**Product:** digital brushless hobby servo, standard size, with one arm

**Who it is for**
- Builders of radio-controlled cars and aircraft who need strong steering or control-surface movement.
- Sold online under the buyer's own brand, 20,000 a year.

**Performance**
- Stall torque 2.78 N·m (28 kg·cm) at 6 V.
- Holds 0.8 N·m continuously: a 3.6 kg pull on a link about 22 mm from the axis.
- 500°/s unloaded at 6 V.
- 120° of commanded travel. Running into the end of travel at full torque must do no harm.
- Free play at the output under 1°.
- Knows its position at power-up, without a homing move.

**Must fit**
- Standard tray: opening 42 × 21 mm, four fixings on 10 × 50 mm, 4.1 mm openings for dampers. It may be tilted in, lead end first.
- Output axis 10 mm from the middle of the fixings.
- Standard 25-tooth output spline, 5.98 mm across, with M3 thread, so that customers' own arms fit.
- Receiver supply of 4.8 to 6.6 V through a standard three-way plug, 2.54 mm pitch, contacts good for 3 A continuously.
- At least 230 mm of lead outside the case.

**Limits**
- At most 31 mm below the tray's top face and 22 mm above it, arm included.
- At most 70 g.

**Use and environment**
- Up to 40 °C in still air. Dry use; no water rating. Grease stays inside.
- Survives a 1 m drop in its mailing box.
- A jammed linkage must not burn it out; this is the usual reason for returns.
- The customer can change worn gears with hand tools.

**Who makes it**
- A maker of small drives with machining, gear cutting, grinding, plastic and rubber moulding, sheet-metal work, 3D printing, finishing and electronics assembly. Outside suppliers provide castings, forgings, extrusions, metal-powder parts, springs and catalogue parts.

## Design

**What 28 kg·cm asks of a small motor**

The case can be about 20 mm wide, so an upright motor can be 16 mm across. I take one of 16 × 15 mm that runs at 20,500 rpm on 6 V and gives 2.72 mN·m per amp. The output needs 500°/s, or 83 rpm, so the reduction can be about 240:1. I settle on 234:1, which gives 20,500 / 234 = 88 rpm, or 526°/s before gear drag.

Four gear stages at 92 % each pass 72 %. Stall then asks 2.78 / 234 / 0.72 = 16.5 mN·m of the motor, or 6.1 A. At 89 % a stage it is 7 A. Pushing steadily with 0.8 N·m takes 1.75 A, which the plug's 3 A contacts can carry. The controller limits the peak to the stall current and cuts back to 1.75 A after about 2 s of stall. That must come down to 1.3 A, because 1.75 A for long would make the case too hot. It is also meant to protect a jammed servo.

**234:1 in a room 38 mm long**

Inside its walls the case is 17.9 × 37.9 mm. Three stages would be simpler. With a 3:1 last stage, though, the other two must make 78:1, or 8.8 each. An 88-tooth wheel at module 0.3, our finest hob, is 26 mm across and doesn't fit. So there are four stages: 10:50, 11:49, 10:35 and 11:33.

Four stages with an axis for each gear also fail. Their centres add up to 9 + 9 + 9 + 11 = 38 mm, and the end gears bring the row to 48.5 mm. I fold the train instead. The first and third gears share a centre pin, and the second turns above the motor on its axis. The whole train then spans 36 mm.

The motor pinion must reach the first wheel under the second gear. It does so through a window in a small tower on the gear deck. The tower's top carries the second gear's pin, and the second wheel is shaped like a hat that covers the tower.

**Teeth that fit the torque and the mass**

Module rises with torque: 0.3, 0.3, 0.4 and 0.5. Mesh widths are 1.0, 1.5, 3.2 and 6.0 mm. At stall the last mesh carries 2.78 / 0.00825 = 337 N.

The motor's pinion is brass, and the other three are hardened 42CrMo4. The wheels are hard-anodised 7075. Steel wheels would wear better, but the four hold about 2 cm³ of metal, so steel adds 10 g and uses up the mass limit. The price is flank wear: repeated stalls will bed the aluminium in and add free play.

Each steel pinion's teeth are turned down to a stub and pressed into a matching broached hole in its wheel, so torque passes by form. These three compound gears turn on bought 2 mm needle rollers. At stall the centre pin sees about 200 N × 3.3 mm / 0.785 mm³ = 840 MPa in bending, so it has to be hardened.

**Holding the output**

Two 6 × 12 × 3 mm ball bearings sit 11.85 mm apart, one in the top cover and one in a recess under the output gear. Only their outer rings are pressed, so no fitting force passes through the balls and the output lifts out by hand.

The last mesh pushes with 337 / cos 25° = 372 N, of which the lower bearing takes 265 N and the upper 107 N. A link in the outer hole pulls 2.78 / 0.02235 = 124 N and adds 200 N to the upper one, 307 N in all. With the arm fitted pointing over the motor, the lower one can see 340 N. The static rating is 295 N. Bearings 2 mm wider would make the servo 4 mm taller. I kept these for a low case, but full stall exceeds their rating. A ball bearing rated for the inner hole's 450 N is 15 mm across, as much as the output gear at its tooth roots, so the lower one has no room to grow. Handbooks allow a slow bearing twice its static rating where slightly rough running does no harm, and 450 / 295 = 1.5. These can stay, but stalls may dent their races, so roughness and free play are to be tested afterwards.

No hob of ours cuts the fine 25-tooth spline, so the output shaft is a separate steel piece, metal injection moulded, with its bearing journal ground and its M3 thread tapped.

**An end stop for full torque**

The same moulding forms a stop finger on the shaft. It meets two blocks in the top cover, 180° apart, which leaves 30° beyond the commanded travel on each side. Contact is about 7.1 mm from the axis, so stall presses with 390 N on 5.9 mm², or about 66 MPa. The screw bosses back the blocks. Hot nylon may not bear that, and the rotor's impact adds to it: both must be worked out before release.

**Knowing the angle at power-up**

The motor's Hall sensors count rotor turns, but there are 234 of those in each output turn, so after a power cut they can't tell which one it is. A 220° potentiometer under the deck reads the output directly. Its flatted shaft rises through the lower bearing's boss into a nylon key, which fits in one position only and without play.

**Getting two watts out**

At 1.75 A the hot winding loses about 2 W. In an all-plastic case the 2.15 mm wall beside the motor would alone cost about 2 × 0.00215 / (0.3 × 0.00075) = 19 K. So the middle of the case is 6063 aluminium, and silicone fills the 0.1 mm gap round the motor. I estimate a rise of 37 K, still to be tested. In air at 40 °C that makes 77 °C, which burns fingers and is only 3 K below the point where the bridge shuts off. So the controller must cut long loads back to 1.3 A, where the rise falls to 37 × (1.3 / 1.75)² = 20 K. Its firmware isn't set to that yet.

The shell's section is constant, so it is extruded with its screw channels, then sawn, milled at the pocket and rebates, and anodised.

**Covers, deck and joints**

The top cover, gear deck, bottom cover and arm have bosses, seats and ribs on many levels. At 20,000 a year they are injection moulded in PA6-GF30, with draft on their walls. Four 2 × 26 mm screws clamp the stack from below, and two 1.4 mm screws beside the output hold cover and deck together from above. A 0.6 mm O-ring, squeezed by a fifth, keeps grease in at the deck joint.

**Wiring**

One board lies flat under the motor, whose pins are soldered straight into it. Three wires run from the potentiometer to the board. The bought lead leaves low at the output end through a nitrile relief, which the closing case squeezes on to the wires. No wire crosses the moving joint.

**Assembly and gear changes**

The potentiometer, first gear, centre pin and motor go on the deck, and the deck goes on the shell. The board is soldered from below and the bottom cover closed. Then the second gear, the output and the third gear drop in from above, followed by the seal, the top cover, the screws and the arm.

For service, the arm and six case screws come off and the cover lifts. The third gear lifts out, then the output and the second gear, and the first slides out sideways once its pin is drawn. The motor pinion stays on its shaft.

**Check against the brief**

- Stall torque: the motor and gearing are sized for it, but the bearings miss their static rating: 307 to 340 N with the link in the outer hole, about 450 N in the inner one. That is 1.5 times the rating, where a slow bearing can take twice. The wheels' tooth roots reach an estimated 435 MPa, close to yield and far above the 160 MPa or so that 7075 bears for 500 million load cycles. How many stalls they last must be worked out, and the wheels widened if it is too few. The arm's nylon spline still needs its sum at stall, hot. All to be tested, the bearings for dents after stalls on the inner hole.
- 0.8 N·m continuous: bearings see at most 130 N. Gear friction helps to hold a pull, so 0.8 / 234 / 0.00272 = 1.26 A is enough for the motor, and the planned 1.3 A allows it. Long pushes, which friction resists, then fall to 1.3 × 0.00272 × 234 × 0.72 = 0.6 N·m. Heat to be tested.
- Speed: 526°/s before gear drag, for which 5 % is left. To be tested.
- Travel: met, 120° inside 180° stops. Full torque and repeated impacts on the stops are to be tested with the case hot.
- Free play: the tooth thinning gives 0.8° before the hard coat takes up part of it. Play on the pins, the moulded centres' tolerance and wear come on top, so under 1° isn't shown. To be added up, then tested.
- Position at power-up: met, the 220° sensor spans the 180° between stops.
- Tray, axis and spline: met. The case is 20.5 × 40.5 mm for an opening of 21 × 42 mm, the axis 10 mm off the middle, the spline 25 teeth on 5.98 mm. The relief stands out 2.5 mm, so the servo is tilted in.
- Height: met, 28 mm below (limit 31) and 19 mm above (limit 22).
- Mass: met, about 60 g of 70 g.
- Supply: at 4.8 V speed falls to about 420°/s. Electronics to be tested over the range.
- Plug: met continuously, 1.75 A of 3 A; stall exceeds 3 A for seconds.
- Lead: met, about 257 mm outside for 230 mm asked.
- 40 °C: to be tested. At the 1.75 A now set the case would reach 77 °C, at 1.3 A about 40 + 20 = 60 °C, and the bridge shuts off at 80 °C. The lower limit must be set before release.
- Grease: the deck joint is sealed. The upper bearing is open, so the shaft opening is to be tested.
- Drop and jammed linkage: to be tested.
- Gear change: met for the four gears above the motor, with small screwdrivers and a hex key; missed for the motor's brass pinion, which is pressed on. It must be sold fitted in a spare lower half, deck to plug. That costs most of a servo: does the buyer agree?

design.py (build123d, millimetres) builds the pieces and their assembly, and ends with product, the parts list, where each made piece names the folder of its shop programs. Its other words: bodies: what moves as one, the first standing still; joins: how the copies of a body hold; joints: a tree, each at 0 in the pose drawn; stops: copies that meet at the end of a range; couples: gears, screws, belts and cables; cables: drawn only; order: each copy with the way it comes from, and how far; show: about six seconds of the product at work; stands: false if it is held, hung or bolted down; mounted: what a wall, door or bench holds; yearly: how many are made in a year; spec: the ratings, loads, sizes and flows of such a product; drives: what moves each axis; tools: tool points with their payload. Part 1 of 2:

FILE: design.py
"""Standard-size digital brushless servo: 28 kg cm at 6 V, 234:1 in four spur stages, 25-tooth spline."""
import math
from collections import namedtuple

from build123d import *


# ---- Case: four parts stacked on four long screws; y runs toward the output end
CASE_W, CASE_L, CASE_H, CASE_R = 20.5, 40.5, 40, 2.5
WALL = 1.3
DRAFT, SEAT_DRAFT = 1, 0.6
LEAD_IN, INSIDE_R = 0.3, 0.4
SLIP = 0.05  # play a side at spigots and lips
BOTTOM_H, SHELL_H, DECK_BAND = 3.5, 16, 1.5
Z_BASE = 6.5
Z_SHELL = Z_BASE + BOTTOM_H
Z_DECK = Z_SHELL + SHELL_H
Z_COVER = Z_DECK + DECK_BAND
CORNER_X, CORNER_Y = CASE_W / 2 - CASE_R, CASE_L / 2 - CASE_R
CORNERS = [(sx * CORNER_X, sy * CORNER_Y) for sy in (-1, 1) for sx in (-1, 1)]
CASE_SCREW_D, CASE_SCREW_L, CASE_SCREW_HEAD = 2, 26, (3.8, 1.66)
CASE_SCREW_CLEAR, CASE_SCREW_PILOT, CASE_SCREW_DEPTH = 2.2, 1.7, 10

# ---- Gears: teeth, module, pressure angle, profile shift, thinning for backlash
Gear = namedtuple("Gear", "teeth module angle shift backlash")
# Teeth and pins run in MoS2 grease, friction 0.1
FAST_FORM, THIRD_FORM, OUTPUT_FORM = (20, 0.4), (25, 0.25), (25, 0.3)
PINION_THINNING, WHEEL_THINNING = 0.015, 0.06  # the wheels are hobbed thin for their hard coat, their press fits and the moulded centres


def stage(pinion_teeth, wheel_teeth, module, form):
    angle, shift = form
    return Gear(pinion_teeth, module, angle, shift, PINION_THINNING), Gear(wheel_teeth, module, angle, -shift, WHEEL_THINNING)


MOTOR_PINION, FIRST_WHEEL = stage(10, 50, 0.3, FAST_FORM)  # module 0.3 is the finest hob
FIRST_PINION, SECOND_WHEEL = stage(11, 49, 0.3, FAST_FORM)
SECOND_PINION, THIRD_WHEEL = stage(10, 35, 0.4, THIRD_FORM)
THIRD_PINION, OUTPUT_GEAR = stage(11, 33, 0.5, OUTPUT_FORM)
Serration = namedtuple("Serration", "teeth d root_d land flank")
OUTPUT_SPLINE = Serration(25, 5.98, 5.3, 0.2, 25)  # standard 25T servo spline
HUB_SPLINE = Serration(12, 8, 6.9, 0.8, 15)  # between the output shaft and its gear


def pitch_r(gear):
    return gear.teeth * gear.module / 2


def tip_r(gear):
    return pitch_r(gear) + (1 + gear.shift) * gear.module


def root_r(gear):
    return tip_r(gear) - 2.25 * gear.module


OUTPUT_Y = 10
CENTRE_Y = OUTPUT_Y - pitch_r(OUTPUT_GEAR) - pitch_r(THIRD_PINION)
MOTOR_Y = CENTRE_Y - pitch_r(FIRST_WHEEL) - pitch_r(MOTOR_PINION)

# A pinion's teeth are turned down to a stub, which is pressed into a broached hole of its wheel, tight across its tips and on each flank
Stub = namedtuple("Stub", "gear d length pilot press")
FIRST_WHEEL_T, BRIM_T, CROWN_T, THIRD_WHEEL_T, OUTPUT_GEAR_T = 1, 1.5, 2, 3.2, 7.6
FIRST_STUB = Stub(FIRST_PINION, 3.8, FIRST_WHEEL_T, 3.3, 0.03)
SECOND_STUB = Stub(SECOND_PINION, 4.6, CROWN_T, 3.8, 0.03)
THIRD_STUB = Stub(THIRD_PINION, 6.1, THIRD_WHEEL_T, 5.1, 0.02)
SHAFT_STUB = Stub(HUB_SPLINE, HUB_SPLINE.d, 3.9, 7, 0.02)
FLANK_PRESS, GEAR_EDGE = 0.005, 0.1
MOTOR_PINION_L, FIRST_PINION_L, SECOND_PINION_L, THIRD_PINION_L = 2.7, 3.2, 6.8, 9.6
HAT_H, HAT_D, HAT_BORE = 6.7, 9.2, 6.8
PIN_D, CENTRE_PIN_L, TOWER_PIN_L = 2, 17.8, 11.8  # DIN 5402-3 needle rollers, up to 0.01 under size, snug in the H7 bushes
GEAR_BORE = PIN_D + 0.02  # too small to grind, so reamed before hardening, which moves a bore of this size by microns
TOWER_PRESS = 0.02
MOTOR_PRESS, ENTRY_D, ENTRY_L = 0.03, 1.6, 1.6  # the entry leads the motor pinion on to its shaft; it grips under the mesh
BUSH_SEAT, BUSH_PRESS, BUSH_L, BUSH_PROUD = 5, 0.04, 2.5, 0.3  # the cover's centre seat takes 280 N at stall, 33 MPa
END_PLAY, THRUST_PLAY = 0.1, 0.05  # each stack of gears floats by 0.2 in all, and its wheels pass each other by 0.35 or more

# ---- Output
Bearing = namedtuple("Bearing", "bore d width ball balls")
BEARING = Bearing(6, 12, 3, 1.6, 8)  # two MR126, open, static rating 295 N; a stall at the outer hole puts 300 N on the upper one, the mesh 265 N on the lower
SEAT_PRESS, OUTPUT_FLOAT = 0.02, 0.15  # only the outer rings are pressed; the output floats between the bearings, so the cover never clamps them
JOURNAL_D, DECK_JOURNAL_D = BEARING.bore - 0.01, BEARING.bore - 0.02
RECESS_D, RECESS_DEPTH, UNDERCUT_D, UNDERCUT_DEPTH = BEARING.d - 0.01, 2.7, 10.4, 0.3
SHAFT_COLLAR_D, SHAFT_COLLAR_T, COLLAR_SEAT_D, COLLAR_SEAT_DEPTH = 9, 0.75, 9.6, 0.7
HUB_D, HUB_H, JOURNAL_L, SPLINE_L = 6.8, 3.75, 4.3, 3.8
SHAFT_L = SHAFT_STUB.length + SHAFT_COLLAR_T + HUB_H + JOURNAL_L + SPLINE_L
SHAFT_THREAD, SHAFT_PITCH, SHAFT_TAPPED, SHAFT_HOLLOW_D, SHAFT_HOLLOW_L = 3, 0.5, 7, 3.6, 7
TRAVEL, FINGER_L, FINGER_H, FINGER_W, FINGER_ROOT_W, FINGER_TIP_L = 180, 8.2, 3, 2.4, 5.2, 2.3  # the stop finger, from the axis
KEY_D, KEY_FLAT, KEY_T, KEY_PRESS, KEY_GRIP = 5, 2, 2.4, 0.04, 0.02  # its flat, from the axis, lies toward the stop finger

# ---- Gear deck, heights from its underside
DECK_FLOOR, DECK_WALL = 3, 1.5
ROOM_CORNER, ROOM_R = 5.3, 2.5  # the gear room is an octagon, so that the seal passes inside the screws
LIP_T, END_LIP_L, DECK_LIP_H, DECK_LIP_L = 0.9, 9, 1.5, 29
TOWER_D, TOWER_H, TOWER_BORE, TOWER_ROOM, TOWER_FLAT, ROOF_D = 6.2, 6, 4.5, 2.1, 1.15, 4.2
COLLAR_D, COLLAR_H, TOWER_PIN_DEPTH = 3.6, 0.3, 2.4
BOSS_FOOT_D, BOSS_FOOT_FLAT, BOSS_FOOT_H, BOSS_BORE, BRACE_H = 7.4, 3.1, 1.7, 3.2, 1.3
BUSH_BOSS_D, PILOT_BOSS_D, POT_BOSS_D, POT_DROP = 7.6, 7.4, 3.6, 1.5
SEAL_CORD, GLAND_W, GLAND_H = 0.6, 0.7, 0.48  # squeezed by a fifth; it keeps the grease in, and the servo isn't watertight
DECK_SCREW_BOSS_D, MOTOR_BOSS_D, MOTOR_WELL_D, MOTOR_WELL_DEPTH = 3, 5.4, 3.5, 1.4

# ---- Levels in the gear room
Z_FLOOR = Z_DECK + DECK_FLOOR
Z_DECK_BUSH = Z_FLOOR + BUSH_PROUD - BUSH_L
Z_FIRST = Z_FLOOR + BUSH_PROUD + THRUST_PLAY
Z_THIRD_PINION = Z_FIRST + FIRST_PINION_L + THRUST_PLAY
Z_GEAR_TOP = Z_THIRD_PINION + THIRD_PINION_L
Z_COVER_BUSH = Z_GEAR_TOP + END_PLAY
Z_PIN_TOP = Z_COVER_BUSH + BUSH_L - END_PLAY
Z_SECOND_PINION = Z_GEAR_TOP - SECOND_PINION_L
Z_HAT = Z_SECOND_PINION + CROWN_T - HAT_H
Z_LOWER_BEARING = Z_FLOOR + BOSS_FOOT_H
Z_OUTPUT = Z_LOWER_BEARING + BEARING.width - RECESS_DEPTH
Z_SHAFT = Z_OUTPUT + OUTPUT_GEAR_T - COLLAR_SEAT_DEPTH - SHAFT_STUB.length
Z_UPPER_BEARING = Z_SHAFT + SHAFT_STUB.length + SHAFT_COLLAR_T + HUB_H + OUTPUT_FLOAT

# ---- Top cover, heights from its rim
COVER_H = Z_BASE + CASE_H - Z_COVER
PLATEAU_Z, PANEL_Z, LEDGE_Z, END_LEDGE_Z = 18.3, 18, 17.4, 15.6
PLATEAU_W, PLATEAU_Y0, PLATEAU_Y1, SPINE_W, STEP_SLANT = 17.6, -14.5, -1.3, 3.2, 30
PANEL_END_Y, STRIP_W, STRIP_H = 18.1, 0.9, 0.15
SLOPE_ANGLE, SLOPE_BLEND, NOSE_R = 45, 2, 1.7
BOSS_D, BOSS_STEP_Z, BOSS_TOP_D = 15.8, 18.5, 13
TAB_W, TAB_SPAN, TAB_R = 19, 54.2, 1
TAB_Z, TAB_T = 7, 2.5
MOUNT_X, MOUNT_Y, MOUNT_D, MOUNT_SLOT, SLOT_LIP_R = 10, 50, 4.1, 2.2, 0.25  # standard servo tray
GUSSET_W, GUSSET_L, GUSSET_H, BEAD_W, BEAD = 1.6, 3.1, 3.5, 16.6, 0.5
LABEL_W, LABEL_L, LABEL_R, LABEL_T, LABEL_Y, LABEL_GAP = 16, 10.4, 1.5, 0.2, -7.5, 0.15
TOP_SCREW_X, TOP_SCREW_Y, TOP_SCREW_HEAD, TOP_SCREW_WELL = 7.9, 3.7, (2.4, 0.8), 2.9
TOP_SCREWS = [(-TOP_SCREW_X, TOP_SCREW_Y), (TOP_SCREW_X, TOP_SCREW_Y)]
TOP_SCREW_D, TOP_SCREW_L, TOP_SCREW_SEAT, TOP_SCREW_CLEAR, TOP_SCREW_PILOT = 1.4, 20, 16.7, 1.6, 1.1
CEILING_Z, COVE, INNER_RIB, BEARING_RING_D, BOSS_TIE_W = 16.7, 1.2, 0.9, 14.2, 3.6
SCREW_PAD_D, SCREW_BOSS_D, LUG_X, LUG_Z, WHEEL_ROOM = 4.6, 3.4, 5.6, 11.5, 0.3
SHAFT_CLEAR, RING_RELIEF_D, RING_RELIEF = 6.3, 10.4, 0.15

# ---- Arm, heights from the foot of its socket
ARM_ANGLE = 62
ARM_HUB_R, ARM_TIP_R, ARM_FIRST_HOLE, ARM_PITCH, ARM_HOLES, ARM_HOLE_D = 7, 4, 13.2, 3.05, 4, 1.5
ARM_L = ARM_FIRST_HOLE + (ARM_HOLES - 1) * ARM_PITCH
ARM_PAD_X, ARM_PAD_H, ARM_RECESS_D, ARM_SEAT_D = 7.7, 0.8, 8.7, 6.2
ARM_PAD_SLANT, ARM_EDGE = 40, 0.2
ARM_BOSS_D, ARM_BOSS_H, ARM_T, ARM_SOCKET, ARM_WEB, ARM_SCREW_CLEAR = 9.6, 3, 2.5, 3.5, 1.3, 3.2
ARM_SOCKET_BORE, ARM_TIP_PLAY, ARM_GRIP, ARM_SCREW_L = 5.45, 0.02, 0.01, 6  # its screw draws it on, tight at the spline's flanks
Z_ARM = Z_SHAFT + SHAFT_L - ARM_SOCKET

# ---- Middle shell and bottom cover
BOTTOM_LIP_H, BOTTOM_LIP_L = 1, 22
RIM, DECK_REBATE, BOTTOM_REBATE = 0.8, DECK_LIP_H + 0.2, BOTTOM_LIP_H + 0.2
PORT_BOSS_D, PORT_SLIT, BAY_W, WEB, PROFILE_R = 4.8, 1.7, 10, 1.4, 0.4
BOTTOM_FLOOR, BOTTOM_EDGE, HEAD_NOTCH_D, HEAD_NOTCH_H, CORNER_BOSS_D = 0.9, 0.5, 4.2, 1.8, 6.2
BOTTOM_WALL = RIM + SLIP + LIP_T
BOARD_RELIEF = 0.3  # room under the board's motor end
WIRE_D, SENSOR_WIRE_D = 1.3, 0.7
RELIEF_W, RELIEF_H, RELIEF_FLANGE_W, RELIEF_FLANGE_T, RELIEF_NOSE_L, RELIEF_NOSE_W = 6, 3, 7.8, 1, 1.5, 5.7
RELIEF_NOTCH_H = BOTTOM_H - BOTTOM_FLOOR  # closing the case squeezes the relief on to the wires
Z_LEAD = Z_SHELL - RELIEF_H / 2
PLUG_W, PLUG_L, PLUG_T, PLUG_PITCH = 7.9, 14, 2.6, 2.54  # three-way JR servo plug

# ---- Motor, potentiometer and board
MOTOR_D, MOTOR_L, MOTOR_NOSE_D, MOTOR_NOSE_L, MOTOR_SHAFT_D, MOTOR_SHAFT_L = 16, 15, 5, 1.5, 1.5, 4.4
MOTOR_FOOT_D, MOTOR_FOOT_H, MOTOR_PIN_L, MAGNET_D, MAGNET_L = 13.5, 0.2, 2, 8, 10
MOTOR_SCREW_X, MOTOR_SCREW_D, MOTOR_SCREW_L, MOTOR_SCREW_HEAD, MOTOR_SCREW_CLEAR, MOTOR_TAPPED = 5.5, 1.6, 4, (3.2, 1.3), 1.7, 3.2
MOTOR_SCREWS = [(-MOTOR_SCREW_X, 0), (MOTOR_SCREW_X, 0)]  # they draw the motor against the deck, and clock its pins to half a degree
POCKET_D, EXTRUDED_POCKET_D = MOTOR_D + 0.2, MOTOR_D - 0.4  # the deck locates the motor; heat-conducting silicone adhesive fills the gap
PHASE_PIN_D, PHASE_HOLE, HALL_PIN_D, HALL_HOLE = 0.8, 1, 0.45, 0.7
PHASE_PINS = [(k * 4.4, 3.85) for k in (-1, 0, 1)]  # from the motor's axis
HALL_PINS = [(k * 1.5, -5.05) for k in range(-2, 3)]
POT_W, POT_L, POT_H, POT_BUSH_D, POT_BUSH_H, POT_EAR_X, POT_EAR_T = 8.4, 11, 4.5, 5, 2.5, 6, 0.8
POT_SHAFT_D, POT_FLAT, POT_TAG_Y, POT_TAG_L, POT_TAG_PITCH = 3, 1, 4.5, 1.5, 2
POT_SCREW_D, POT_SCREW_L, POT_SCREW_HEAD, POT_SCREW_CLEAR, POT_SCREW_PILOT = 1.7, 5, (3.2, 1.41), 1.9, 1.35
Z_POT = Z_DECK - POT_DROP
BOARD_W, BOARD_L, BOARD_T, BOARD_NOTCH_R = 16.8, 36.8, 0.8, 1.6
BOARD_EARS_W, BOARD_EARS_Y, BOARD_CORNER_R = CASE_W - 2 * (RIM + SLIP), BOTTOM_LIP_L / 2 + 0.8, 0.5
SENSOR_HOLE, SENSOR_HOLES = 0.8, [(k * POT_TAG_PITCH, 11) for k in (-1, 0, 1)]
LEAD_PADS = [(k * 2.3, 14.6) for k in (-1, 0, 1)]

UP = (Align.CENTER, Align.CENTER, Align.MIN)
DOWN = (Align.CENTER, Align.CENTER, Align.MAX)


def level(z):
    return Plane.XY.offset(z)


def polar(r, angle):
    return r * math.cos(angle), r * math.sin(angle)


def section(points):
    """Half the section of a round piece, from (radius, height) corners."""
    with BuildSketch(Plane.XZ) as half:
        with BuildLine():
            Polyline(*points, close=True)
        make_face()
    return half.sketch


# ---------------------------------------------------------------- teeth
def base_r(gear):
    return pitch_r(gear) * math.cos(math.radians(gear.angle))


def half_tooth(gear, r):
    """Half the angle that an involute tooth takes up at radius r."""
    alpha, here = math.radians(gear.angle), math.acos(min(base_r(gear) / r, 1))
    thickness = gear.module * (math.pi / 2 + 2 * gear.shift * math.tan(alpha)) - gear.backlash
    return thickness / (2 * pitch_r(gear)) + math.tan(alpha) - alpha - math.tan(here) + here


def teeth(gear):
    """A gear's outline with a tooth on +x; the teeth run a little past the blank, which gives them their tips."""
    low, high, foot = max(root_r(gear), base_r(gear)), tip_r(gear) + 0.1 * gear.module, root_r(gear) - 0.2 * gear.module
    radii = [low + (high - low) * f for f in (0, 0.08, 0.25, 0.5, 0.75, 1)]
    with BuildSketch() as tooth:
        with BuildLine():
            left, right = ([polar(r, side * half_tooth(gear, r)) for r in radii] for side in (1, -1))
            Spline(*left)
            Spline(*right)
            Line(left[-1], right[-1])
            Polyline(left[0], polar(foot, half_tooth(gear, low)), polar(foot, -half_tooth(gear, low)), right[0])
        make_face()
    with BuildSketch() as outline:
        Circle(root_r(gear))
        with PolarLocations(0, gear.teeth):
            add(tooth.sketch)
    return outline.sketch


def all_round(flank, count):
    """Corners of a toothed outline, from one flank's (radius, half angle) going outward."""
    one = [(r, -a) for r, a in flank] + flank[::-1]
    return [polar(r, a + 2 * math.pi * k / count) for k in range(count) for r, a in one]


def spline(form, inner_d, outer_d, play=0.0):
    """A straight-sided spline between two diameters, with play on each flank."""
    slant = math.tan(math.radians(form.flank))
    return all_round([(d / 2, (form.land + (form.d - d) * slant + 2 * play) / d) for d in (inner_d, outer_d)], form.teeth)


def socket(stub):
    """The broached hole that grips a stub; its floors are round, like the stub's tips."""
    if stub is SHAFT_STUB:
        corners = spline(stub.gear, stub.pilot, stub.d + GEAR_EDGE, -FLANK_PRESS)
    else:
        radii = [(stub.pilot + (stub.d + GEAR_EDGE - stub.pilot) * k / 3) / 2 for k in range(4)]
        corners = all_round([(r, half_tooth(stub.gear, r) - FLANK_PRESS / r) for r in radii], stub.gear.teeth)
    with BuildSketch() as hole:
        Polygon(*corners, align=None)
        Circle((stub.d - stub.press) / 2, mode=Mode.INTERSECT)
    return hole.sketch


def pinion_blank(gear, length, bore, stub=None):
    """Half section; the stub, if there is one, starts at z = 0."""
    r, e = tip_r(gear), GEAR_EDGE
    foot = [(stub.d / 2 - e, 0), (stub.d / 2, e), (stub.d / 2, stub.length), (r, stub.length)] if stub else [(r - e, 0), (r, e)]
    return [(bore / 2, 0), *foot, (r, length - e), (r - e, length), (bore / 2, length)]


def wheel_blank(gear, thickness, stub):
    return [(stub.pilot / 2, 0), (tip_r(gear), 0), (tip_r(gear), thickness), (stub.pilot / 2, thickness)]


def toothed(blank, gear, stub=None):
    """A turned blank, hobbed, and broached for a stub."""
    height = max(z for _, z in blank)
    with BuildPart() as piece:
        revolve(section(blank), Axis.Z)
        extrude(teeth(gear), height, dir=(0, 0, 1), mode=Mode.INTERSECT)
        if stub:
            extrude(socket(stub), height, dir=(0, 0, 1), mode=Mode.SUBTRACT)
    return piece.part


def make_motor_pinion():
    with BuildPart() as pinion:
        add(toothed(pinion_blank(MOTOR_PINION, MOTOR_PINION_L, MOTOR_SHAFT_D - MOTOR_PRESS), MOTOR_PINION))
        Cylinder(ENTRY_D / 2, ENTRY_L, align=UP, mode=Mode.SUBTRACT)
    return pinion.part


def make_first_pinion():
    return toothed(pinion_blank(FIRST_PINION, FIRST_PINION_L, GEAR_BORE, FIRST_STUB), FIRST_PINION)


def make_second_pinion():
    return toothed(pinion_blank(SECOND_PINION, SECOND_PINION_L, GEAR_BORE, SECOND_STUB), SECOND_PINION)


def make_third_pinion():
    return toothed(pinion_blank(THIRD_PINION, THIRD_PINION_L, GEAR_BORE, THIRD_STUB), THIRD_PINION)


def make_first_wheel():
    return toothed(wheel_blank(FIRST_WHEEL, FIRST_WHEEL_T, FIRST_STUB), FIRST_WHEEL, FIRST_STUB)


def make_second_wheel():
    """Hat-shaped: its hollow covers the deck's tower."""
    r, crown, bore, pilot, under = tip_r(SECOND_WHEEL), HAT_D / 2, HAT_BORE / 2, SECOND_STUB.pilot / 2, HAT_H - CROWN_T
    blank = [(bore + LEAD_IN, 0), (r, 0), (r, BRIM_T), (crown, BRIM_T), (crown, HAT_H - LEAD_IN), (crown - LEAD_IN, HAT_H),
             (pilot, HAT_H), (pilot, under), (bore, under), (bore, LEAD_IN)]
    return toothed(blank, SECOND_WHEEL, SECOND_STUB)


def make_third_wheel():
    return toothed(wheel_blank(THIRD_WHEEL, THIRD_WHEEL_T, THIRD_STUB), THIRD_WHEEL, THIRD_STUB)


def make_output_gear():
    """The lower bearing lies in its recess, and the shaft's collar in the seat on top."""
    r, top, seat, pilot, e = tip_r(OUTPUT_GEAR), OUTPUT_GEAR_T, RECESS_D / 2, SHAFT_STUB.pilot / 2, GEAR_EDGE
    relief, collar, floor = RECESS_DEPTH + UNDERCUT_DEPTH, COLLAR_SEAT_D / 2, OUTPUT_GEAR_T - COLLAR_SEAT_DEPTH
    blank = [(seat + LEAD_IN, 0), (r - LEAD_IN, 0), (r, LEAD_IN), (r, top - e), (r - e, top),
             (collar + LEAD_IN, top), (collar, top - LEAD_IN), (collar, floor), (pilot, floor), (pilot, relief),
             (UNDERCUT_D / 2, relief), (UNDERCUT_D / 2, RECESS_DEPTH), (seat, RECESS_DEPTH), (seat, LEAD_IN)]
    return toothed(blank, OUTPUT_GEAR, SHAFT_STUB)


def flatted(d, flat, z=0):
    """A circle with one flat, that far from its centre toward +x."""
    with BuildSketch(level(z)) as outline:
        Circle(d / 2)
        with Locations((flat, 0)):
            Rectangle(d, d, align=(Align.MIN, Align.CENTER), mode=Mode.SUBTRACT)
    return outline.sketch


def output_shaft_blank(stock):
    """Stub, collar, stop finger, hub, journal and spline as moulded, with stock on the stub's tips and on the journal."""
    stub, journal, tip, hub = SHAFT_STUB.d / 2 + stock, JOURNAL_D / 2 + stock, OUTPUT_SPLINE.d / 2, HUB_D / 2
    finger_z = SHAFT_STUB.length + SHAFT_COLLAR_T
    journal_z, spline_z = finger_z + HUB_H, SHAFT_L - SPLINE_L
    taper = math.tan(math.radians(SEAT_DRAFT))
    with BuildPart() as stub_teeth:
        revolve(section([(0, 0), (stub - LEAD_IN, 0), (stub, LEAD_IN), (stub, SHAFT_STUB.length), (0, SHAFT_STUB.length)]), Axis.Z)
        with BuildSketch():
            Polygon(*spline(HUB_SPLINE, HUB_SPLINE.root_d, 2 * stub + LEAD_IN), align=None)
        extrude(amount=SHAFT_STUB.length, mode=Mode.INTERSECT)
    with BuildPart() as arm_teeth:
        revolve(section([(0, spline_z), (tip, spline_z), (tip, SHAFT_L - LEAD_IN), (tip - LEAD_IN, SHAFT_L), (0, SHAFT_L)]), Axis.Z)
        with BuildSketch():
            Polygon(*spline(OUTPUT_SPLINE, OUTPUT_SPLINE.root_d, OUTPUT_SPLINE.d + GEAR_EDGE), align=None)
        extrude(amount=SHAFT_L, mode=Mode.INTERSECT)
    with BuildPart() as shaft:
        revolve(section([(0, SHAFT_STUB.length), (SHAFT_COLLAR_D / 2, SHAFT_STUB.length), (SHAFT_COLLAR_D / 2, finger_z), (hub + HUB_H * taper, finger_z),
                         (hub, journal_z), (journal, journal_z), (journal, spline_z), (0, spline_z)]), Axis.Z)
        add([stub_teeth.part, arm_teeth.part])
        with BuildSketch(level(finger_z)):
            Polygon((0, 0), (FINGER_L, 0), (FINGER_L, FINGER_W / 2), (FINGER_L - FINGER_TIP_L, FINGER_W / 2), (0, FINGER_ROOT_W / 2), align=None)
            mirror(about=Plane.XZ)
        extrude(amount=FINGER_H)
        # Socket of the sensor key, and the core above it
        extrude(flatted(KEY_D, KEY_FLAT), KEY_T, mode=Mode.SUBTRACT)
        extrude(flatted(KEY_D + LEAD_IN, KEY_FLAT + LEAD_IN / 2), LEAD_IN, taper=30, mode=Mode.SUBTRACT)
        Cone(SHAFT_HOLLOW_D / 2, SHAFT_HOLLOW_D / 2 - SHAFT_HOLLOW_L * taper, SHAFT_HOLLOW_L, align=UP, mode=Mode.SUBTRACT)
    return shaft.part


def make_output_shaft():
    # No hob here cuts so fine a spline, so the shaft is moulded in steel as a piece of its own, and brings the stop with it
    with BuildPart() as shaft:
        add(output_shaft_blank(0))
        with Locations((0, 0, SHAFT_L)):
            Hole((SHAFT_THREAD - SHAFT_PITCH) / 2)
            CounterSinkHole(SHAFT_THREAD / 2, SHAFT_THREAD / 2 + GEAR_EDGE, SHAFT_TAPPED, 90)
    return shaft.part


def make_bush():
    """Its chamfered end, at z = 0, goes into the seat first."""
    # The outside is knurled, and drawn plain
    r, bore = (BUSH_SEAT + BUSH_PRESS) / 2, PIN_D / 2
    with BuildPart() as bush:
        revolve(section([(bore, 0), (r - 2 * GEAR_EDGE, 0), (r, 2 * GEAR_EDGE), (r, BUSH_L), (bore + LEAD_IN, BUSH_L), (bore, BUSH_L - LEAD_IN)]), Axis.Z)
    return bush.part


def make_sensor_key():
    """One flat outside and one inside: it fits the output shaft and the potentiometer in one position only, and without backlash."""
    outer = KEY_D + KEY_PRESS, KEY_FLAT + KEY_PRESS / 2
    with BuildPart() as key:
        extrude(flatted(*outer), KEY_T - LEAD_IN)
        extrude(flatted(*outer, KEY_T - LEAD_IN), LEAD_IN, taper=20)
        extrude(flatted(POT_SHAFT_D, POT_FLAT - KEY_GRIP), KEY_T, mode=Mode.SUBTRACT)
        extrude(flatted(POT_SHAFT_D + 2 * LEAD_IN, POT_FLAT + LEAD_IN), 2 * LEAD_IN, taper=30, mode=Mode.SUBTRACT)
    return key.part


# ---------------------------------------------------------------- case
def case_outline(z=0, inset=0):
    with BuildSketch(level(z)) as outline:
        RectangleRounded(CASE_W - 2 * inset, CASE_L - 2 * inset, CASE_R - inset)
    return outline.sketch


def room_outline(z=0, grow=0):
    """The gear room's octagon, grown all round."""
    with BuildSketch(level(z)) as outline:
        Rectangle(CASE_W - 2 * (WALL - grow), CASE_L - 2 * (WALL - grow))
        chamfer(outline.vertices(), ROOM_CORNER + grow * (2 - math.sqrt(2)))
        fillet(outline.vertices(), ROOM_R + grow)
    return outline.sketch


def lips(z, height, length, ends):
    """Straight lips that locate in the shell's rebate, at both sides and at the given ends; a negative height hangs down."""
    inset = RIM + SLIP + LIP_T / 2
    with BuildPart() as part:
        with BuildSketch(level(z)):
            with GridLocations(CASE_W - 2 * inset, 0, 2, 1):
                Rectangle(LIP_T, length)
            with Locations(*[(0, end * (CASE_L / 2 - inset)) for end in ends]):
                Rectangle(END_LIP_L, LIP_T)
        extrude(amount=height)
        tips = part.edges().group_by(Axis.Z)[-1 if height > 0 else 0]
        chamfer([edge for edge in tips if edge.length > 2 * LIP_T], LEAD_IN)
    return part.part


def slope_cut(sink=0):
    """What is taken off the cover's motor end, seen from the side; sunk by a wall, it shapes the room."""
    rise, slant = PLATEAU_Z - END_LEDGE_Z, math.tan(math.radians(SLOPE_ANGLE))
    foot = PLATEAU_Y0 - rise / slant + sink * math.tan(math.radians(SLOPE_ANGLE / 2))
    low = END_LEDGE_Z - sink
    with BuildSketch(Plane.YZ) as cut:
        Polygon((-CASE_L, low), (foot, low), (foot + (COVER_H - low) / slant, COVER_H), (-CASE_L, COVER_H), align=None)
        fillet(cut.vertices().group_by(Axis.Y)[0].sort_by(Axis.X)[-1], SLOPE_BLEND + sink)
    return cut.sketch


def cover_room():
    with BuildPart() as room:
        extrude(room_outline(), CEILING_Z)
        draft([face for face in room.faces() if abs(face.normal_at().Z) < 0.5], Plane.XY, SEAT_DRAFT)
        chamfer(room.edges().group_by(Axis.Z)[-1], COVE)
        extrude(slope_cut(WALL), CASE_W, both=True, mode=Mode.SUBTRACT)
    return room.part


def make_top_cover():
    end, tab_top, slant = CASE_L / 2, TAB_Z + TAB_T, math.tan(math.radians(STEP_SLANT))
    bearing_z, bush_z = Z_UPPER_BEARING - Z_COVER, Z_COVER_BUSH - Z_COVER
    boss_z = bush_z + BUSH_PROUD
    with BuildPart() as cover:
        # Body, drafted both ways from the tabs' underside
        extrude(case_outline(TAB_Z), PANEL_Z - TAB_Z, taper=DRAFT)
        extrude(case_outline(TAB_Z), -TAB_Z, taper=SEAT_DRAFT)
        # Label plateau and the spine that runs from it to the boss
        with BuildSketch(level(PANEL_Z)):
            with Locations((0, PLATEAU_Y1)):
                Rectangle(PLATEAU_W, PLATEAU_Y1 - PLATEAU_Y0 + 2, align=(Align.CENTER, Align.MAX))
                Rectangle(SPINE_W, OUTPUT_Y - PLATEAU_Y1, align=(Align.CENTER, Align.MIN))
        extrude(amount=PLATEAU_Z - PANEL_Z, taper=STEP_SLANT)
        # Low strip along the left of the spine
        with BuildSketch(level(PANEL_Z)):
            with Locations((0, PLATEAU_Y1 - STRIP_W)):
                Rectangle(SPINE_W / 2 + STRIP_W, OUTPUT_Y - PLATEAU_Y1, align=(Align.MAX, Align.MIN))
        extrude(amount=STRIP_H)
        # Ledges along both sides
        with BuildSketch(Plane.XZ):
            edge = PLATEAU_W / 2
            Polygon((edge + (PANEL_Z - LEDGE_Z) * slant, LEDGE_Z), (CASE_W, LEDGE_Z), (CASE_W, PANEL_Z), (edge, PANEL_Z), align=None)
            mirror(about=Plane.YZ)
        extrude(amount=CASE_L, both=True, mode=Mode.SUBTRACT)
        # Slope at the motor end; at the output end the ledge runs across, and ends in a round nose
        extrude(slope_cut(), CASE_W, both=True, mode=Mode.SUBTRACT)
        with BuildSketch(Plane.YZ):
            Polygon((PANEL_END_Y + (PANEL_Z - LEDGE_Z) * slant, LEDGE_Z), (CASE_L, LEDGE_Z), (CASE_L, PANEL_Z), (PANEL_END_Y, PANEL_Z), align=None)
            with Locations((end - NOSE_R, LEDGE_Z - NOSE_R)):
                Rectangle(2 * NOSE_R, 2 * NOSE_R, align=Align.MIN)
                Circle(NOSE_R, mode=Mode.SUBTRACT)
        extrude(amount=CASE_W, both=True, mode=Mode.SUBTRACT)
        # Output boss
        with BuildSketch(level(PANEL_Z)):
            with Locations((0, OUTPUT_Y)):
                Circle(BOSS_D / 2)
        extrude(amount=BOSS_STEP_Z - PANEL_Z, taper=STEP_SLANT)
        with Locations((0, OUTPUT_Y, BOSS_STEP_Z)):
            Cone(BOSS_TOP_D / 2 + (COVER_H - BOSS_STEP_Z) * slant, BOSS_TOP_D / 2, COVER_H - BOSS_STEP_Z, align=UP)
        # Mounting tabs with open holes, gussets and a bead at each root
        with BuildSketch(level(TAB_Z)) as tabs:
            RectangleRounded(TAB_W, TAB_SPAN, TAB_R)
            with GridLocations(MOUNT_X, MOUNT_Y, 2, 2):
                Circle(MOUNT_D / 2, mode=Mode.SUBTRACT)
            with GridLocations(MOUNT_X, TAB_SPAN, 2, 2):
                Rectangle(MOUNT_SLOT, MOUNT_D, mode=Mode.SUBTRACT)
            fillet([v for v in tabs.vertices() if abs(v.Y) > TAB_SPAN / 2 - SLIP and abs(v.X) < MOUNT_X / 2 + MOUNT_SLOT], SLOT_LIP_R)
        extrude(amount=TAB_T)
        with BuildSketch(Plane.YZ):
            Polygon((end - 0.3, tab_top), (end + GUSSET_L, tab_top), (end - 0.3, tab_top + GUSSET_H), align=None)
            mirror(about=Plane.YZ)
        extrude(amount=GUSSET_W / 2, both=True)
        with BuildSketch(Plane.YZ):
            Polygon((end - BEAD, tab_top), (end + BEAD, tab_top), (end - BEAD, tab_top + 2 * BEAD), align=None)
            mirror(about=Plane.YZ)
        extrude(amount=BEAD_W / 2, both=True)
        # Label recess
        with Locations((0, LABEL_Y, PLATEAU_Z)):
            Box(LABEL_W + 2 * LABEL_GAP, LABEL_L + 2 * LABEL_GAP, 2 * LABEL_T, mode=Mode.SUBTRACT)
        # Gear room and the seal's gland
        add(cover_room(), mode=Mode.SUBTRACT)
        extrude(room_outline(grow=GLAND_W - SLIP), GLAND_H, mode=Mode.SUBTRACT)
        # Bearing ring, bush bosses, their tie and screw pads
        with Locations((0, OUTPUT_Y, bearing_z)):
            Cylinder(BEARING_RING_D / 2, CEILING_Z - bearing_z, align=UP)
        with BuildSketch(level(boss_z)):
            with Locations((0, CENTRE_Y), (0, MOTOR_Y)):
                Circle(BUSH_BOSS_D / 2)
            with Locations((0, MOTOR_Y)):
                Rectangle(BOSS_TIE_W, OUTPUT_Y - BEARING.d / 2 - MOTOR_Y, align=(Align.CENTER, Align.MIN))
            with Locations(*TOP_SCREWS):
                Circle(SCREW_PAD_D / 2)
            Rectangle(CASE_W - 2 * WALL, CASE_L, mode=Mode.INTERSECT)
        extrude(amount=CEILING_Z - boss_z)
        # Stop blocks, backed by the screw bosses; the finger presses on them with 390 N at stall, 65 MPa
        with BuildSketch(level(LUG_Z)):
            with Locations((LUG_X, TOP_SCREW_Y)):
                Rectangle(CASE_W / 2 - LUG_X, OUTPUT_Y - FINGER_W / 2 - TOP_SCREW_Y, align=Align.MIN)
            mirror(about=Plane.YZ)
            with Locations(*TOP_SCREWS):
                Circle(SCREW_BOSS_D / 2)
            with Locations((0, CENTRE_Y)):
                Circle(tip_r(THIRD_WHEEL) + WHEEL_ROOM, mode=Mode.SUBTRACT)
            Rectangle(CASE_W - 2 * WALL, CASE_L, mode=Mode.INTERSECT)
        extrude(amount=CEILING_Z - LUG_Z)
        # Bearing pocket, relieved over the inner ring
        with Locations((0, OUTPUT_Y, bearing_z)):
            seat = (BEARING.d - SEAT_PRESS) / 2
            Cylinder(seat + END_PLAY, bearing_z - LUG_Z, align=DOWN, mode=Mode.SUBTRACT)
            Cylinder(seat, BEARING.width, align=UP, mode=Mode.SUBTRACT)
            Cone(seat + END_PLAY, seat, LEAD_IN, align=UP, mode=Mode.SUBTRACT)
            Cylinder(RING_RELIEF_D / 2, BEARING.width + RING_RELIEF, align=UP, mode=Mode.SUBTRACT)
            Cylinder(SHAFT_CLEAR / 2, COVER_H, align=UP, mode=Mode.SUBTRACT)
        # Bush seats
        with Locations((0, CENTRE_Y, boss_z), (0, MOTOR_Y, boss_z)):
            Cylinder(BUSH_SEAT / 2, BUSH_L - BUSH_PROUD, align=UP, mode=Mode.SUBTRACT)
            Cone(BUSH_SEAT / 2 + LEAD_IN, BUSH_SEAT / 2, LEAD_IN, align=UP, mode=Mode.SUBTRACT)
        # Wells for the two top screws
        with Locations(*[(x, y, TOP_SCREW_SEAT) for x, y in TOP_SCREWS]):
            Cylinder(TOP_SCREW_WELL / 2, COVER_H, align=UP, mode=Mode.SUBTRACT)
            Cylinder(TOP_SCREW_CLEAR / 2, TOP_SCREW_SEAT - LUG_Z, align=DOWN, mode=Mode.SUBTRACT)
        # Pilot holes for the case screws
        with Locations(*CORNERS):
            pilot = CASE_SCREW_PILOT / 2
            Cone(pilot, pilot - CASE_SCREW_DEPTH * math.tan(math.radians(SEAT_DRAFT)), CASE_SCREW_DEPTH, align=UP, mode=Mode.SUBTRACT)
            Cone(CASE_SCREW_D / 2, CASE_SCREW_D / 2 - LEAD_IN, LEAD_IN, align=UP, mode=Mode.SUBTRACT)
    return cover.part


def tower_window():
    """The side of the tower that stands open to the first wheel."""
    with BuildSketch(level(DECK_FLOOR)) as window:
        with Locations((0, MOTOR_Y + TOWER_FLAT)):
            Rectangle(TOWER_D, TOWER_D / 2, align=(Align.CENTER, Align.MIN))
        with Locations((0, MOTOR_Y)):
            Circle(ROOF_D / 2, mode=Mode.SUBTRACT)
    return window.sketch


def make_gear_deck():
    ceiling, bush_z = DECK_FLOOR - DECK_WALL, Z_DECK_BUSH - Z_DECK
    tower_top, journal = DECK_FLOOR + TOWER_H + COLLAR_H, DECK_JOURNAL_D / 2
    motor_screws = [(x, MOTOR_Y + y) for x, y in MOTOR_SCREWS]
    ears = [(-POT_EAR_X, OUTPUT_Y), (POT_EAR_X, OUTPUT_Y)]
    with BuildPart() as deck:
        # Band, and the raised floor that locates the cover and carries the seal
        extrude(case_outline(), DECK_BAND)
        extrude(room_outline(DECK_BAND, -SLIP), DECK_FLOOR - DECK_BAND)
        chamfer(deck.edges().group_by(Axis.Z)[-1], LEAD_IN)
        extrude(room_outline(grow=-DECK_WALL), ceiling, taper=DRAFT, mode=Mode.SUBTRACT)
        add(lips(0, -DECK_LIP_H, DECK_LIP_L, (-1, 1)))
        # Underneath: the motor's pilot and screw bosses, pin boss and ribs, then the potentiometer's seat
        with BuildSketch():
            with Locations((0, MOTOR_Y)):
                Circle(PILOT_BOSS_D / 2)
            with Locations(*motor_screws):
                Circle(MOTOR_BOSS_D / 2)
            with Locations((0, CENTRE_Y)):
                Circle(BUSH_BOSS_D / 2)
                Rectangle(CASE_W - 2 * WALL, INNER_RIB)
            Rectangle(INNER_RIB, CASE_L - 2 * WALL)
            with Locations(*TOP_SCREWS):
                Circle(SCREW_BOSS_D / 2)
        extrude(amount=ceiling)
        with Locations(*TOP_SCREWS):
            Cylinder(DECK_SCREW_BOSS_D / 2, DECK_LIP_H, align=DOWN)
        with BuildSketch(level(-POT_DROP)):
            with Locations((0, OUTPUT_Y)):
                Circle(PILOT_BOSS_D / 2)
                Rectangle(2 * POT_EAR_X, 2 * INNER_RIB)
            with Locations(*ears):
                Circle(POT_BOSS_D / 2)
        extrude(amount=ceiling + POT_DROP)
        # Tower over the motor pinion, with the second gear's pin on top
        with BuildSketch(level(DECK_FLOOR)):
            with Locations((0, MOTOR_Y)):
                Circle(TOWER_D / 2)
        extrude(amount=TOWER_H, taper=DRAFT)
        extrude(tower_window(), TOWER_H, taper=-SEAT_DRAFT, mode=Mode.SUBTRACT)
        with Locations((0, MOTOR_Y, tower_top)):
            Cylinder(COLLAR_D / 2, COLLAR_H, align=DOWN)
            socket_r = (PIN_D - TOWER_PRESS) / 2
            Cylinder(socket_r, TOWER_PIN_DEPTH, align=DOWN, mode=Mode.SUBTRACT)
            Cone(socket_r, socket_r + LEAD_IN / 2, LEAD_IN, align=DOWN, mode=Mode.SUBTRACT)
        with Locations((0, MOTOR_Y)):
            room = DECK_FLOOR + TOWER_ROOM
            Cone(TOWER_BORE / 2 + room * math.tan(math.radians(SEAT_DRAFT)), TOWER_BORE / 2, room, align=UP, mode=Mode.SUBTRACT)
            Cylinder(MOTOR_NOSE_D / 2 + SLIP / 2, MOTOR_NOSE_L + 2 * END_PLAY, align=UP, mode=Mode.SUBTRACT)
            Cone(MOTOR_NOSE_D / 2 + LEAD_IN, MOTOR_NOSE_D / 2 + SLIP / 2, LEAD_IN, align=UP, mode=Mode.SUBTRACT)
        # Boss for the lower bearing, bored for the potentiometer and braced against the mesh by its screws' bosses
        with BuildSketch(level(DECK_FLOOR)):
            with Locations((0, OUTPUT_Y)):
                Rectangle(2 * POT_EAR_X, DECK_WALL)
            with Locations(*ears):
                Circle(POT_BOSS_D / 2)
        extrude(amount=BRACE_H)
        with BuildSketch(level(DECK_FLOOR)):
            with Locations(Location((0, OUTPUT_Y), -90)):
                add(flatted(BOSS_FOOT_D, BOSS_FOOT_FLAT))  # the first wheel passes its flat
        extrude(amount=BOSS_FOOT_H)
        boss_top = DECK_FLOOR + BOSS_FOOT_H + BEARING.width
        with Locations((0, OUTPUT_Y, boss_top - LEAD_IN)):
            Cylinder(journal, BEARING.width - LEAD_IN, align=DOWN)
            Cone(journal, journal - LEAD_IN / 2, LEAD_IN, align=UP)
        with Locations((0, OUTPUT_Y, -POT_DROP)):
            bore = boss_top + POT_DROP
            Cone(BOSS_BORE / 2 + bore * math.tan(math.radians(SEAT_DRAFT)), BOSS_BORE / 2, bore, align=UP, mode=Mode.SUBTRACT)
            Cylinder(POT_BUSH_D / 2 + SLIP / 2, POT_BUSH_H + 2 * END_PLAY, align=UP, mode=Mode.SUBTRACT)
            Cone(POT_BUSH_D / 2 + LEAD_IN, POT_BUSH_D / 2 + SLIP / 2, LEAD_IN, align=UP, mode=Mode.SUBTRACT)
        # Seat of the centre pin's bush
        with Locations((0, CENTRE_Y, DECK_FLOOR)):
            Cylinder(BUSH_SEAT / 2, DECK_FLOOR - bush_z, align=DOWN, mode=Mode.SUBTRACT)
            Cone(BUSH_SEAT / 2, BUSH_SEAT / 2 + LEAD_IN, LEAD_IN, align=DOWN, mode=Mode.SUBTRACT)
        # Screw holes
        with Locations(*CORNERS):
            Cylinder(CASE_SCREW_CLEAR / 2, DECK_BAND, align=UP, mode=Mode.SUBTRACT)
        with Locations(*[(x, y, DECK_FLOOR) for x, y in motor_screws]):
            CounterBoreHole(MOTOR_SCREW_CLEAR / 2, MOTOR_WELL_D / 2, MOTOR_WELL_DEPTH)
        # The top screws pass the raised floor in notches, and bite in the full width of the band
        with BuildSketch(level(DECK_BAND)):
            with Locations((TOP_SCREW_X + TOP_SCREW_CLEAR / 2, TOP_SCREW_Y)):
                SlotCenterToCenter(TOP_SCREW_CLEAR, TOP_SCREW_CLEAR)
            mirror(about=Plane.YZ)
        extrude(amount=DECK_FLOOR - DECK_BAND, mode=Mode.SUBTRACT)
        with Locations(*[(x, y, DECK_BAND) for x, y in TOP_SCREWS]):
            Hole(TOP_SCREW_PILOT / 2)
        with Locations(*[(x, y, -POT_DROP) for x, y in ears]):
            Cylinder(POT_SCREW_PILOT / 2, POT_SCREW_L - POT_EAR_T + 0.5, align=UP, mode=Mode.SUBTRACT)
    return deck.part


def sharp(sketch):
    """The corners of a sketch at which its outline turns by more than 20 degrees."""
    corners = []
    for vertex in sketch.vertices():
        at = Vector(vertex)
        ways = [edge.tangent_at(end) for edge in sketch.edges() for end in (0, 1) if (edge @ end - at).length < 1e-6]
        if abs(ways[0].dot(ways[1])) < math.cos(math.radians(20)):
            corners.append(vertex)
    return corners


def shell_profile():
    """The extruded section: C-shaped motor pocket, a room for sensor and capacitor, four open screw channels."""
    inside = CASE_L / 2 - WALL
    with BuildSketch() as room:
        with Locations((0, MOTOR_Y)):
            Rectangle(CASE_W - 2 * WALL, inside - MOTOR_Y, align=(Align.CENTER, Align.MIN))
            Circle(MOTOR_D / 2 + WEB, mode=Mode.SUBTRACT)
        fillet(room.vertices().group_by(Axis.Y)[0], 1.5)
        with Locations(*CORNERS[2:]):
            Circle(PORT_BOSS_D / 2, mode=Mode.SUBTRACT)
            Circle(CASE_SCREW_CLEAR / 2)
        for x, y in CORNERS[2:]:
            with Locations(Location((x, y), math.copysign(135, x))):
                Rectangle(PORT_SLIT, PORT_BOSS_D, align=(Align.CENTER, Align.MIN))
        fillet(sharp(room.sketch), PROFILE_R)
    with BuildSketch() as pocket:
        with Locations((0, MOTOR_Y)):
            Circle(EXTRUDED_POCKET_D / 2)
        with Locations((0, -CORNER_Y - CASE_SCREW_CLEAR / 2)):
            Rectangle(BAY_W, BAY_W / 2, align=(Align.CENTER, Align.MIN))
            Rectangle(2 * CORNER_X, PORT_SLIT, align=(Align.CENTER, Align.MIN))
        with Locations(*CORNERS[:2]):
            Circle(CASE_SCREW_CLEAR / 2)
        fillet(sharp(pocket.sketch), PROFILE_R)
    with BuildSketch() as profile:
        add(case_outline())
        add(room.sketch, mode=Mode.SUBTRACT)
        add(pocket.sketch, mode=Mode.SUBTRACT)
    return profile.sketch


def make_middle_shell():
    with BuildPart() as shell:
        extrude(shell_profile(), SHELL_H)
        with Locations((0, MOTOR_Y, SHELL_H)):
            Hole(POCKET_D / 2)
        extrude(case_outline(0, RIM), BOTTOM_REBATE, mode=Mode.SUBTRACT)
        extrude(case_outline(SHELL_H, RIM), -DECK_REBATE, mode=Mode.SUBTRACT)
        with Locations((0, MOTOR_Y, SHELL_H - DECK_REBATE)):
            Cone(POCKET_D / 2, POCKET_D / 2 + LEAD_IN, LEAD_IN, align=DOWN, mode=Mode.SUBTRACT)
    return shell.part


def make_bottom_cover():
    with BuildPart() as cover:
        extrude(case_outline(BOTTOM_H), -BOTTOM_H, taper=DRAFT)
        fillet(cover.edges().group_by(Axis.Z)[0], BOTTOM_EDGE)
        # Room for the parts under the board, which rests on the corner bosses at the output end
        with BuildSketch(level(BOTTOM_H)) as room:
            Rectangle(CASE_W - 2 * BOTTOM_WALL, CASE_L - 2 * BOTTOM_WALL)
            with Locations(*CORNERS):
                Circle(CORNER_BOSS_D / 2, mode=Mode.SUBTRACT)
            fillet(room.vertices(), BOTTOM_EDGE)
        extrude(amount=BOTTOM_FLOOR - BOTTOM_H, taper=DRAFT, mode=Mode.SUBTRACT)
        fillet(cover.edges().filter_by_position(Axis.Z, BOTTOM_FLOOR - SLIP, BOTTOM_FLOOR + SLIP), INSIDE_R)
        # At the other end the motor holds the board, and the bosses stay clear of it
        with BuildSketch(level(BOTTOM_H)):
            Rectangle(CASE_W - 2 * BOTTOM_WALL, CASE_L / 2 - BOTTOM_WALL, align=(Align.CENTER, Align.MAX))
        extrude(amount=-BOARD_RELIEF, taper=DRAFT, mode=Mode.SUBTRACT)
        add(lips(BOTTOM_H, BOTTOM_LIP_H, BOTTOM_LIP_L, (-1,)))
        # Open notches for the screw heads
        with BuildSketch():
            with Locations((CORNER_X - HEAD_NOTCH_D / 2, CORNER_Y - HEAD_NOTCH_D / 2)):
                RectangleRounded(2 * HEAD_NOTCH_D, 2 * HEAD_NOTCH_D, HEAD_NOTCH_D / 2, align=Align.MIN)
            mirror(about=Plane.YZ)
            mirror(about=Plane.XZ)
        extrude(amount=HEAD_NOTCH_H, mode=Mode.SUBTRACT)
        with Locations(*CORNERS):
            Cylinder(CASE_SCREW_CLEAR / 2, BOTTOM_H, align=UP, mode=Mode.SUBTRACT)
        # Notch for the strain relief
        with Locations((0, CASE_L / 2, BOTTOM_H)):
            Box(RELIEF_W, 2 * BOTTOM_WALL + 1, RELIEF_NOTCH_H, align=DOWN, mode=Mode.SUBTRACT)
    return cover.part


def relief_passage():
    """The slot that grips the three wires."""
    with BuildPart() as passage:
        with BuildSketch(Plane.XZ.offset(BOTTOM_WALL + END_PLAY + RELIEF_FLANGE_T)):
            SlotOverall(3 * WIRE_D, WIRE_D)
        extrude(amount=-(BOTTOM_WALL + END_PLAY + 2 * RELIEF_FLANGE_T + RELIEF_NOSE_L))
    return passage.part

def make_strain_relief():
    """Two flanges straddle the bottom cover's wall, whose outside is y = 0."""
    neck, flange, back, tip = RELIEF_W / 2, RELIEF_FLANGE_W / 2, -BOTTOM_WALL - END_PLAY, RELIEF_FLANGE_T + RELIEF_NOSE_L
    with BuildPart() as relief:
        with BuildSketch():
            Polygon((0, back - RELIEF_FLANGE_T), (flange, back - RELIEF_FLANGE_T), (flange, back), (neck, back), (neck, 0), (flange, 0),
                    (flange, RELIEF_FLANGE_T), (RELIEF_NOSE_W / 2, tip), (0, tip), align=None)
            mirror(about=Plane.YZ)
        extrude(amount=RELIEF_H / 2, both=True)
        add(relief_passage(), mode=Mode.SUBTRACT)
    return relief.part


def make_label():
    with BuildPart() as label:
        with BuildSketch():
            RectangleRounded(LABEL_W, LABEL_L, LABEL_R)
        extrude(amount=LABEL_T)
    return label.part


def arm_outline(z, inset=0):
    lean, hub, tip = math.asin((ARM_HUB_R - ARM_TIP_R) / ARM_L), ARM_HUB_R - inset, ARM_TIP_R - inset
    (hx, hy), (tx, ty) = polar(hub, math.pi / 2 - lean), polar(tip, math.pi / 2 - lean)
    with BuildSketch(level(z)) as outline:
        with BuildLine():
            ThreePointArc((hx, hy), (-hub, 0), (hx, -hy))
            Line((hx, -hy), (ARM_L + tx, -ty))
            ThreePointArc((ARM_L + tx, -ty), (ARM_L + tip, 0), (ARM_L + tx, ty))
            Line((ARM_L + tx, ty), (hx, hy))
        make_face()
    return outline.sketch


def make_arm():
    blade_top, seat = ARM_BOSS_H + ARM_T, ARM_SOCKET + ARM_WEB
    top = blade_top + ARM_PAD_H
    with BuildPart() as arm:
        # Blade, with its upper edge broken
        extrude(arm_outline(ARM_BOSS_H), ARM_T)
        chamfer(arm.edges().group_by(Axis.Z)[-1], ARM_EDGE)
        # Raised hub, bevelled all round
        with BuildSketch(level(blade_top)):
            add(arm_outline(0, ARM_EDGE))
            with Locations((ARM_PAD_X, 0)):
                Rectangle(2 * ARM_L, ARM_L, align=(Align.MIN, Align.CENTER), mode=Mode.SUBTRACT)
        extrude(amount=ARM_PAD_H, taper=ARM_PAD_SLANT)
        # Boss with the spline's socket
        with BuildSketch(level(ARM_BOSS_H)):
            Circle(ARM_BOSS_D / 2)
        extrude(amount=-ARM_BOSS_H, taper=2 * DRAFT)
        fillet(arm.edges().filter_by(GeomType.CIRCLE).filter_by(lambda edge: abs(edge.radius - ARM_BOSS_D / 2) < SLIP), INSIDE_R)
        with BuildSketch():
            Polygon(*spline(OUTPUT_SPLINE, ARM_SOCKET_BORE, OUTPUT_SPLINE.d + 2 * ARM_TIP_PLAY, -ARM_GRIP), align=None)
        extrude(amount=ARM_SOCKET, mode=Mode.SUBTRACT)
        Cone(OUTPUT_SPLINE.d / 2 + GEAR_EDGE, ARM_SOCKET_BORE / 2 - GEAR_EDGE, 2 * LEAD_IN, align=UP, mode=Mode.SUBTRACT)
        # Screw recess and linkage holes
        with Locations((0, 0, seat)):
            Cone(ARM_SEAT_D / 2, ARM_RECESS_D / 2, top - seat, align=UP, mode=Mode.SUBTRACT)
            Hole(ARM_SCREW_CLEAR / 2)
        with Locations(*[(ARM_FIRST_HOLE + k * ARM_PITCH, 0, blade_top) for k in range(ARM_HOLES)]):
            Hole(ARM_HOLE_D / 2)
    return arm.part


def make_control_board():
    """Two ears centre it in the shell's rebate while it is soldered to the motor."""
    with BuildPart() as board:
        with BuildSketch() as outline:
            Rectangle(BOARD_W, BOARD_L)
            with Locations((0, BOARD_EARS_Y)):
                Rectangle(BOARD_EARS_W, BOARD_L / 2 - BOARD_EARS_Y, align=(Align.CENTER, Align.MIN))
            fillet([v for v in outline.vertices() if abs(v.Y - BOARD_EARS_Y) < SLIP and abs(v.X) < BOARD_W / 2 + SLIP], BOARD_CORNER_R)
            for x, y in CORNERS:
                with Locations((x + math.copysign(BOARD_NOTCH_R, x), y + math.copysign(BOARD_NOTCH_R, y))):
                    RectangleRounded(4 * BOARD_NOTCH_R, 4 * BOARD_NOTCH_R, BOARD_NOTCH_R, mode=Mode.SUBTRACT)
            with Locations((0, MOTOR_Y)):
                with Locations(*PHASE_PINS):
                    Circle(PHASE_HOLE / 2, mode=Mode.SUBTRACT)
                with Locations(*HALL_PINS):
                    Circle(HALL_HOLE / 2, mode=Mode.SUBTRACT)
            with Locations(*SENSOR_HOLES):
                Circle(SENSOR_HOLE / 2, mode=Mode.SUBTRACT)
        extrude(amount=BOARD_T)
    return board.part


# ---------------------------------------------------------------- bought parts
def make_motor_stator():
    """Can, winding and pins; its face is z = 0."""
    with BuildPart() as can:
        Cylinder(MOTOR_D / 2, MOTOR_L, align=DOWN)
        chamfer(can.edges().filter_by(GeomType.CIRCLE), LEAD_IN)
        Cylinder(MOTOR_NOSE_D / 2, MOTOR_NOSE_L, align=UP)
        with Locations((0, 0, -MOTOR_L)):
            Cylinder(MOTOR_FOOT_D / 2, MOTOR_FOOT_H, align=DOWN)
            with Locations(*PHASE_PINS):
                Cylinder(PHASE_PIN_D / 2, MOTOR_PIN_L, align=DOWN)
            with Locations(*HALL_PINS):
                Cylinder(HALL_PIN_D / 2, MOTOR_PIN_L, align=DOWN)
        with Locations((0, 0, -MOTOR_L / 2)):
            Cylinder(MAGNET_D / 2 + 0.25, MAGNET_L + 0.5, mode=Mode.SUBTRACT)
        with Locations(*MOTOR_SCREWS):
            Hole(MOTOR_SCREW_D / 2, MOTOR_TAPPED)
        # Open at the back, where an anvil bears on the shaft while the pinion is pressed on
        Hole(MOTOR_SHAFT_D / 2 + 0.02)
    return can.part


def make_motor_rotor():
    with BuildPart() as rotor:
        with Locations((0, 0, MOTOR_SHAFT_L)):
            Cylinder(MOTOR_SHAFT_D / 2, MOTOR_SHAFT_L + MOTOR_L, align=DOWN)
        chamfer(rotor.edges().sort_by(Axis.Z)[-1], 2 * GEAR_EDGE)
        with Locations((0, 0, -MOTOR_L / 2)):
            Cylinder(MAGNET_D / 2, MAGNET_L)
    return rotor.part


def make_potentiometer_body():
    """Its mounting face is z = 0; three tags point down."""
    with BuildPart() as body:
        with BuildSketch():
            RectangleRounded(POT_W, POT_L, 1)
        extrude(amount=-POT_H)
        with BuildSketch():
            SlotCenterToCenter(2 * POT_EAR_X, POT_BOSS_D)
            with GridLocations(2 * POT_EAR_X, 0, 2, 1):
                Circle(POT_SCREW_CLEAR / 2, mode=Mode.SUBTRACT)
        extrude(amount=-POT_EAR_T)
        Cylinder(POT_BUSH_D / 2, POT_BUSH_H, align=UP)
        with Locations(*[(k * POT_TAG_PITCH, POT_TAG_Y, -POT_H) for k in (-1, 0, 1)]):
            Box(0.9, 0.3, POT_TAG_L, align=DOWN)
        with Locations((0, 0, 1 - POT_H)):
            Cylinder(POT_SHAFT_D / 2 + 0.02, 2 * POT_H, align=UP, mode=Mode.SUBTRACT)
            Cylinder(POT_W / 2 - 1, 1.4, align=UP, mode=Mode.SUBTRACT)
    return body.part


def make_potentiometer_shaft():
    """Wiper disc and shaft, with one flat at its end; the flat marks the wiper."""
    flat, top = Z_SHAFT - LEAD_IN - Z_POT, Z_SHAFT + KEY_T - END_PLAY - Z_POT
    with BuildPart() as shaft:
        with Locations((0, 0, 1.1 - POT_H)):
            Cylinder(POT_W / 2 - 1.2, 1.2, align=UP)
            Cylinder(POT_SHAFT_D / 2, flat + POT_H - 1.1, align=UP)
        extrude(flatted(POT_SHAFT_D, POT_FLAT, flat), top - flat)
        chamfer(shaft.edges().group_by(Axis.Z)[-1], LEAD_IN)
    return shaft.part


def bearing_ring(bearing, outer):
    pitch = (bearing.bore + bearing.d) / 4
    r0, r1 = (pitch + 0.4 * bearing.ball, bearing.d / 2) if outer else (bearing.bore / 2, pitch - 0.4 * bearing.ball)
    with BuildPart() as ring:
        with BuildSketch(Plane.XZ) as half:
            with Locations((r0, 0)):
                Rectangle(r1 - r0, bearing.width, align=Align.MIN)
            chamfer(half.vertices().group_by(Axis.X)[-1 if outer else 0], GEAR_EDGE)
            with Locations((pitch, bearing.width / 2)):
                Circle(0.52 * bearing.ball, mode=Mode.SUBTRACT)
        revolve(axis=Axis.Z)
    return ring.part


def bearing_balls(bearing):
    pitch = (bearing.bore + bearing.d) / 4
    with BuildPart() as balls:
        with BuildSketch(Plane.XZ):
            with Locations((pitch, bearing.width / 2)):
                Rectangle(0.35 * bearing.ball, 0.3 * bearing.ball)
        revolve(axis=Axis.Z)
        with Locations((0, 0, bearing.width / 2)):
            with PolarLocations(pitch, bearing.balls):
                Sphere(bearing.ball / 2)
    return balls.part


def make_needle_roller(length):
    with BuildPart() as roller:
        Cylinder(PIN_D / 2, length, align=UP)
        fillet(roller.edges().filter_by(GeomType.CIRCLE), 2 * GEAR_EDGE)
    return roller.part


def make_pan_screw(d, length, head, point=0.8):
    """Pan head with a cross recess; the point is given in diameters."""
    head_d, head_h = head
    with BuildPart() as screw:
        Cylinder(head_d / 2, head_h, align=UP)
        fillet(screw.edges().sort_by(Axis.Z)[-1], 0.5 * head_h)
        revolve(section([(0, 0), (d / 2, 0), (d / 2, point * d - length), (0.1 * d if point > 0.5 else 0.35 * d, -length), (0, -length)]), Axis.Z)
        for plane in (Plane.XZ, Plane.YZ):
            with BuildSketch(plane):
                Polygon((-0.1 * head_d, 0.2 * head_h), (0.1 * head_d, 0.2 * head_h), (0.33 * head_d, head_h), (-0.33 * head_d, head_h), align=None)
            extrude(amount=0.08 * head_d, both=True, mode=Mode.SUBTRACT)
    return screw.part
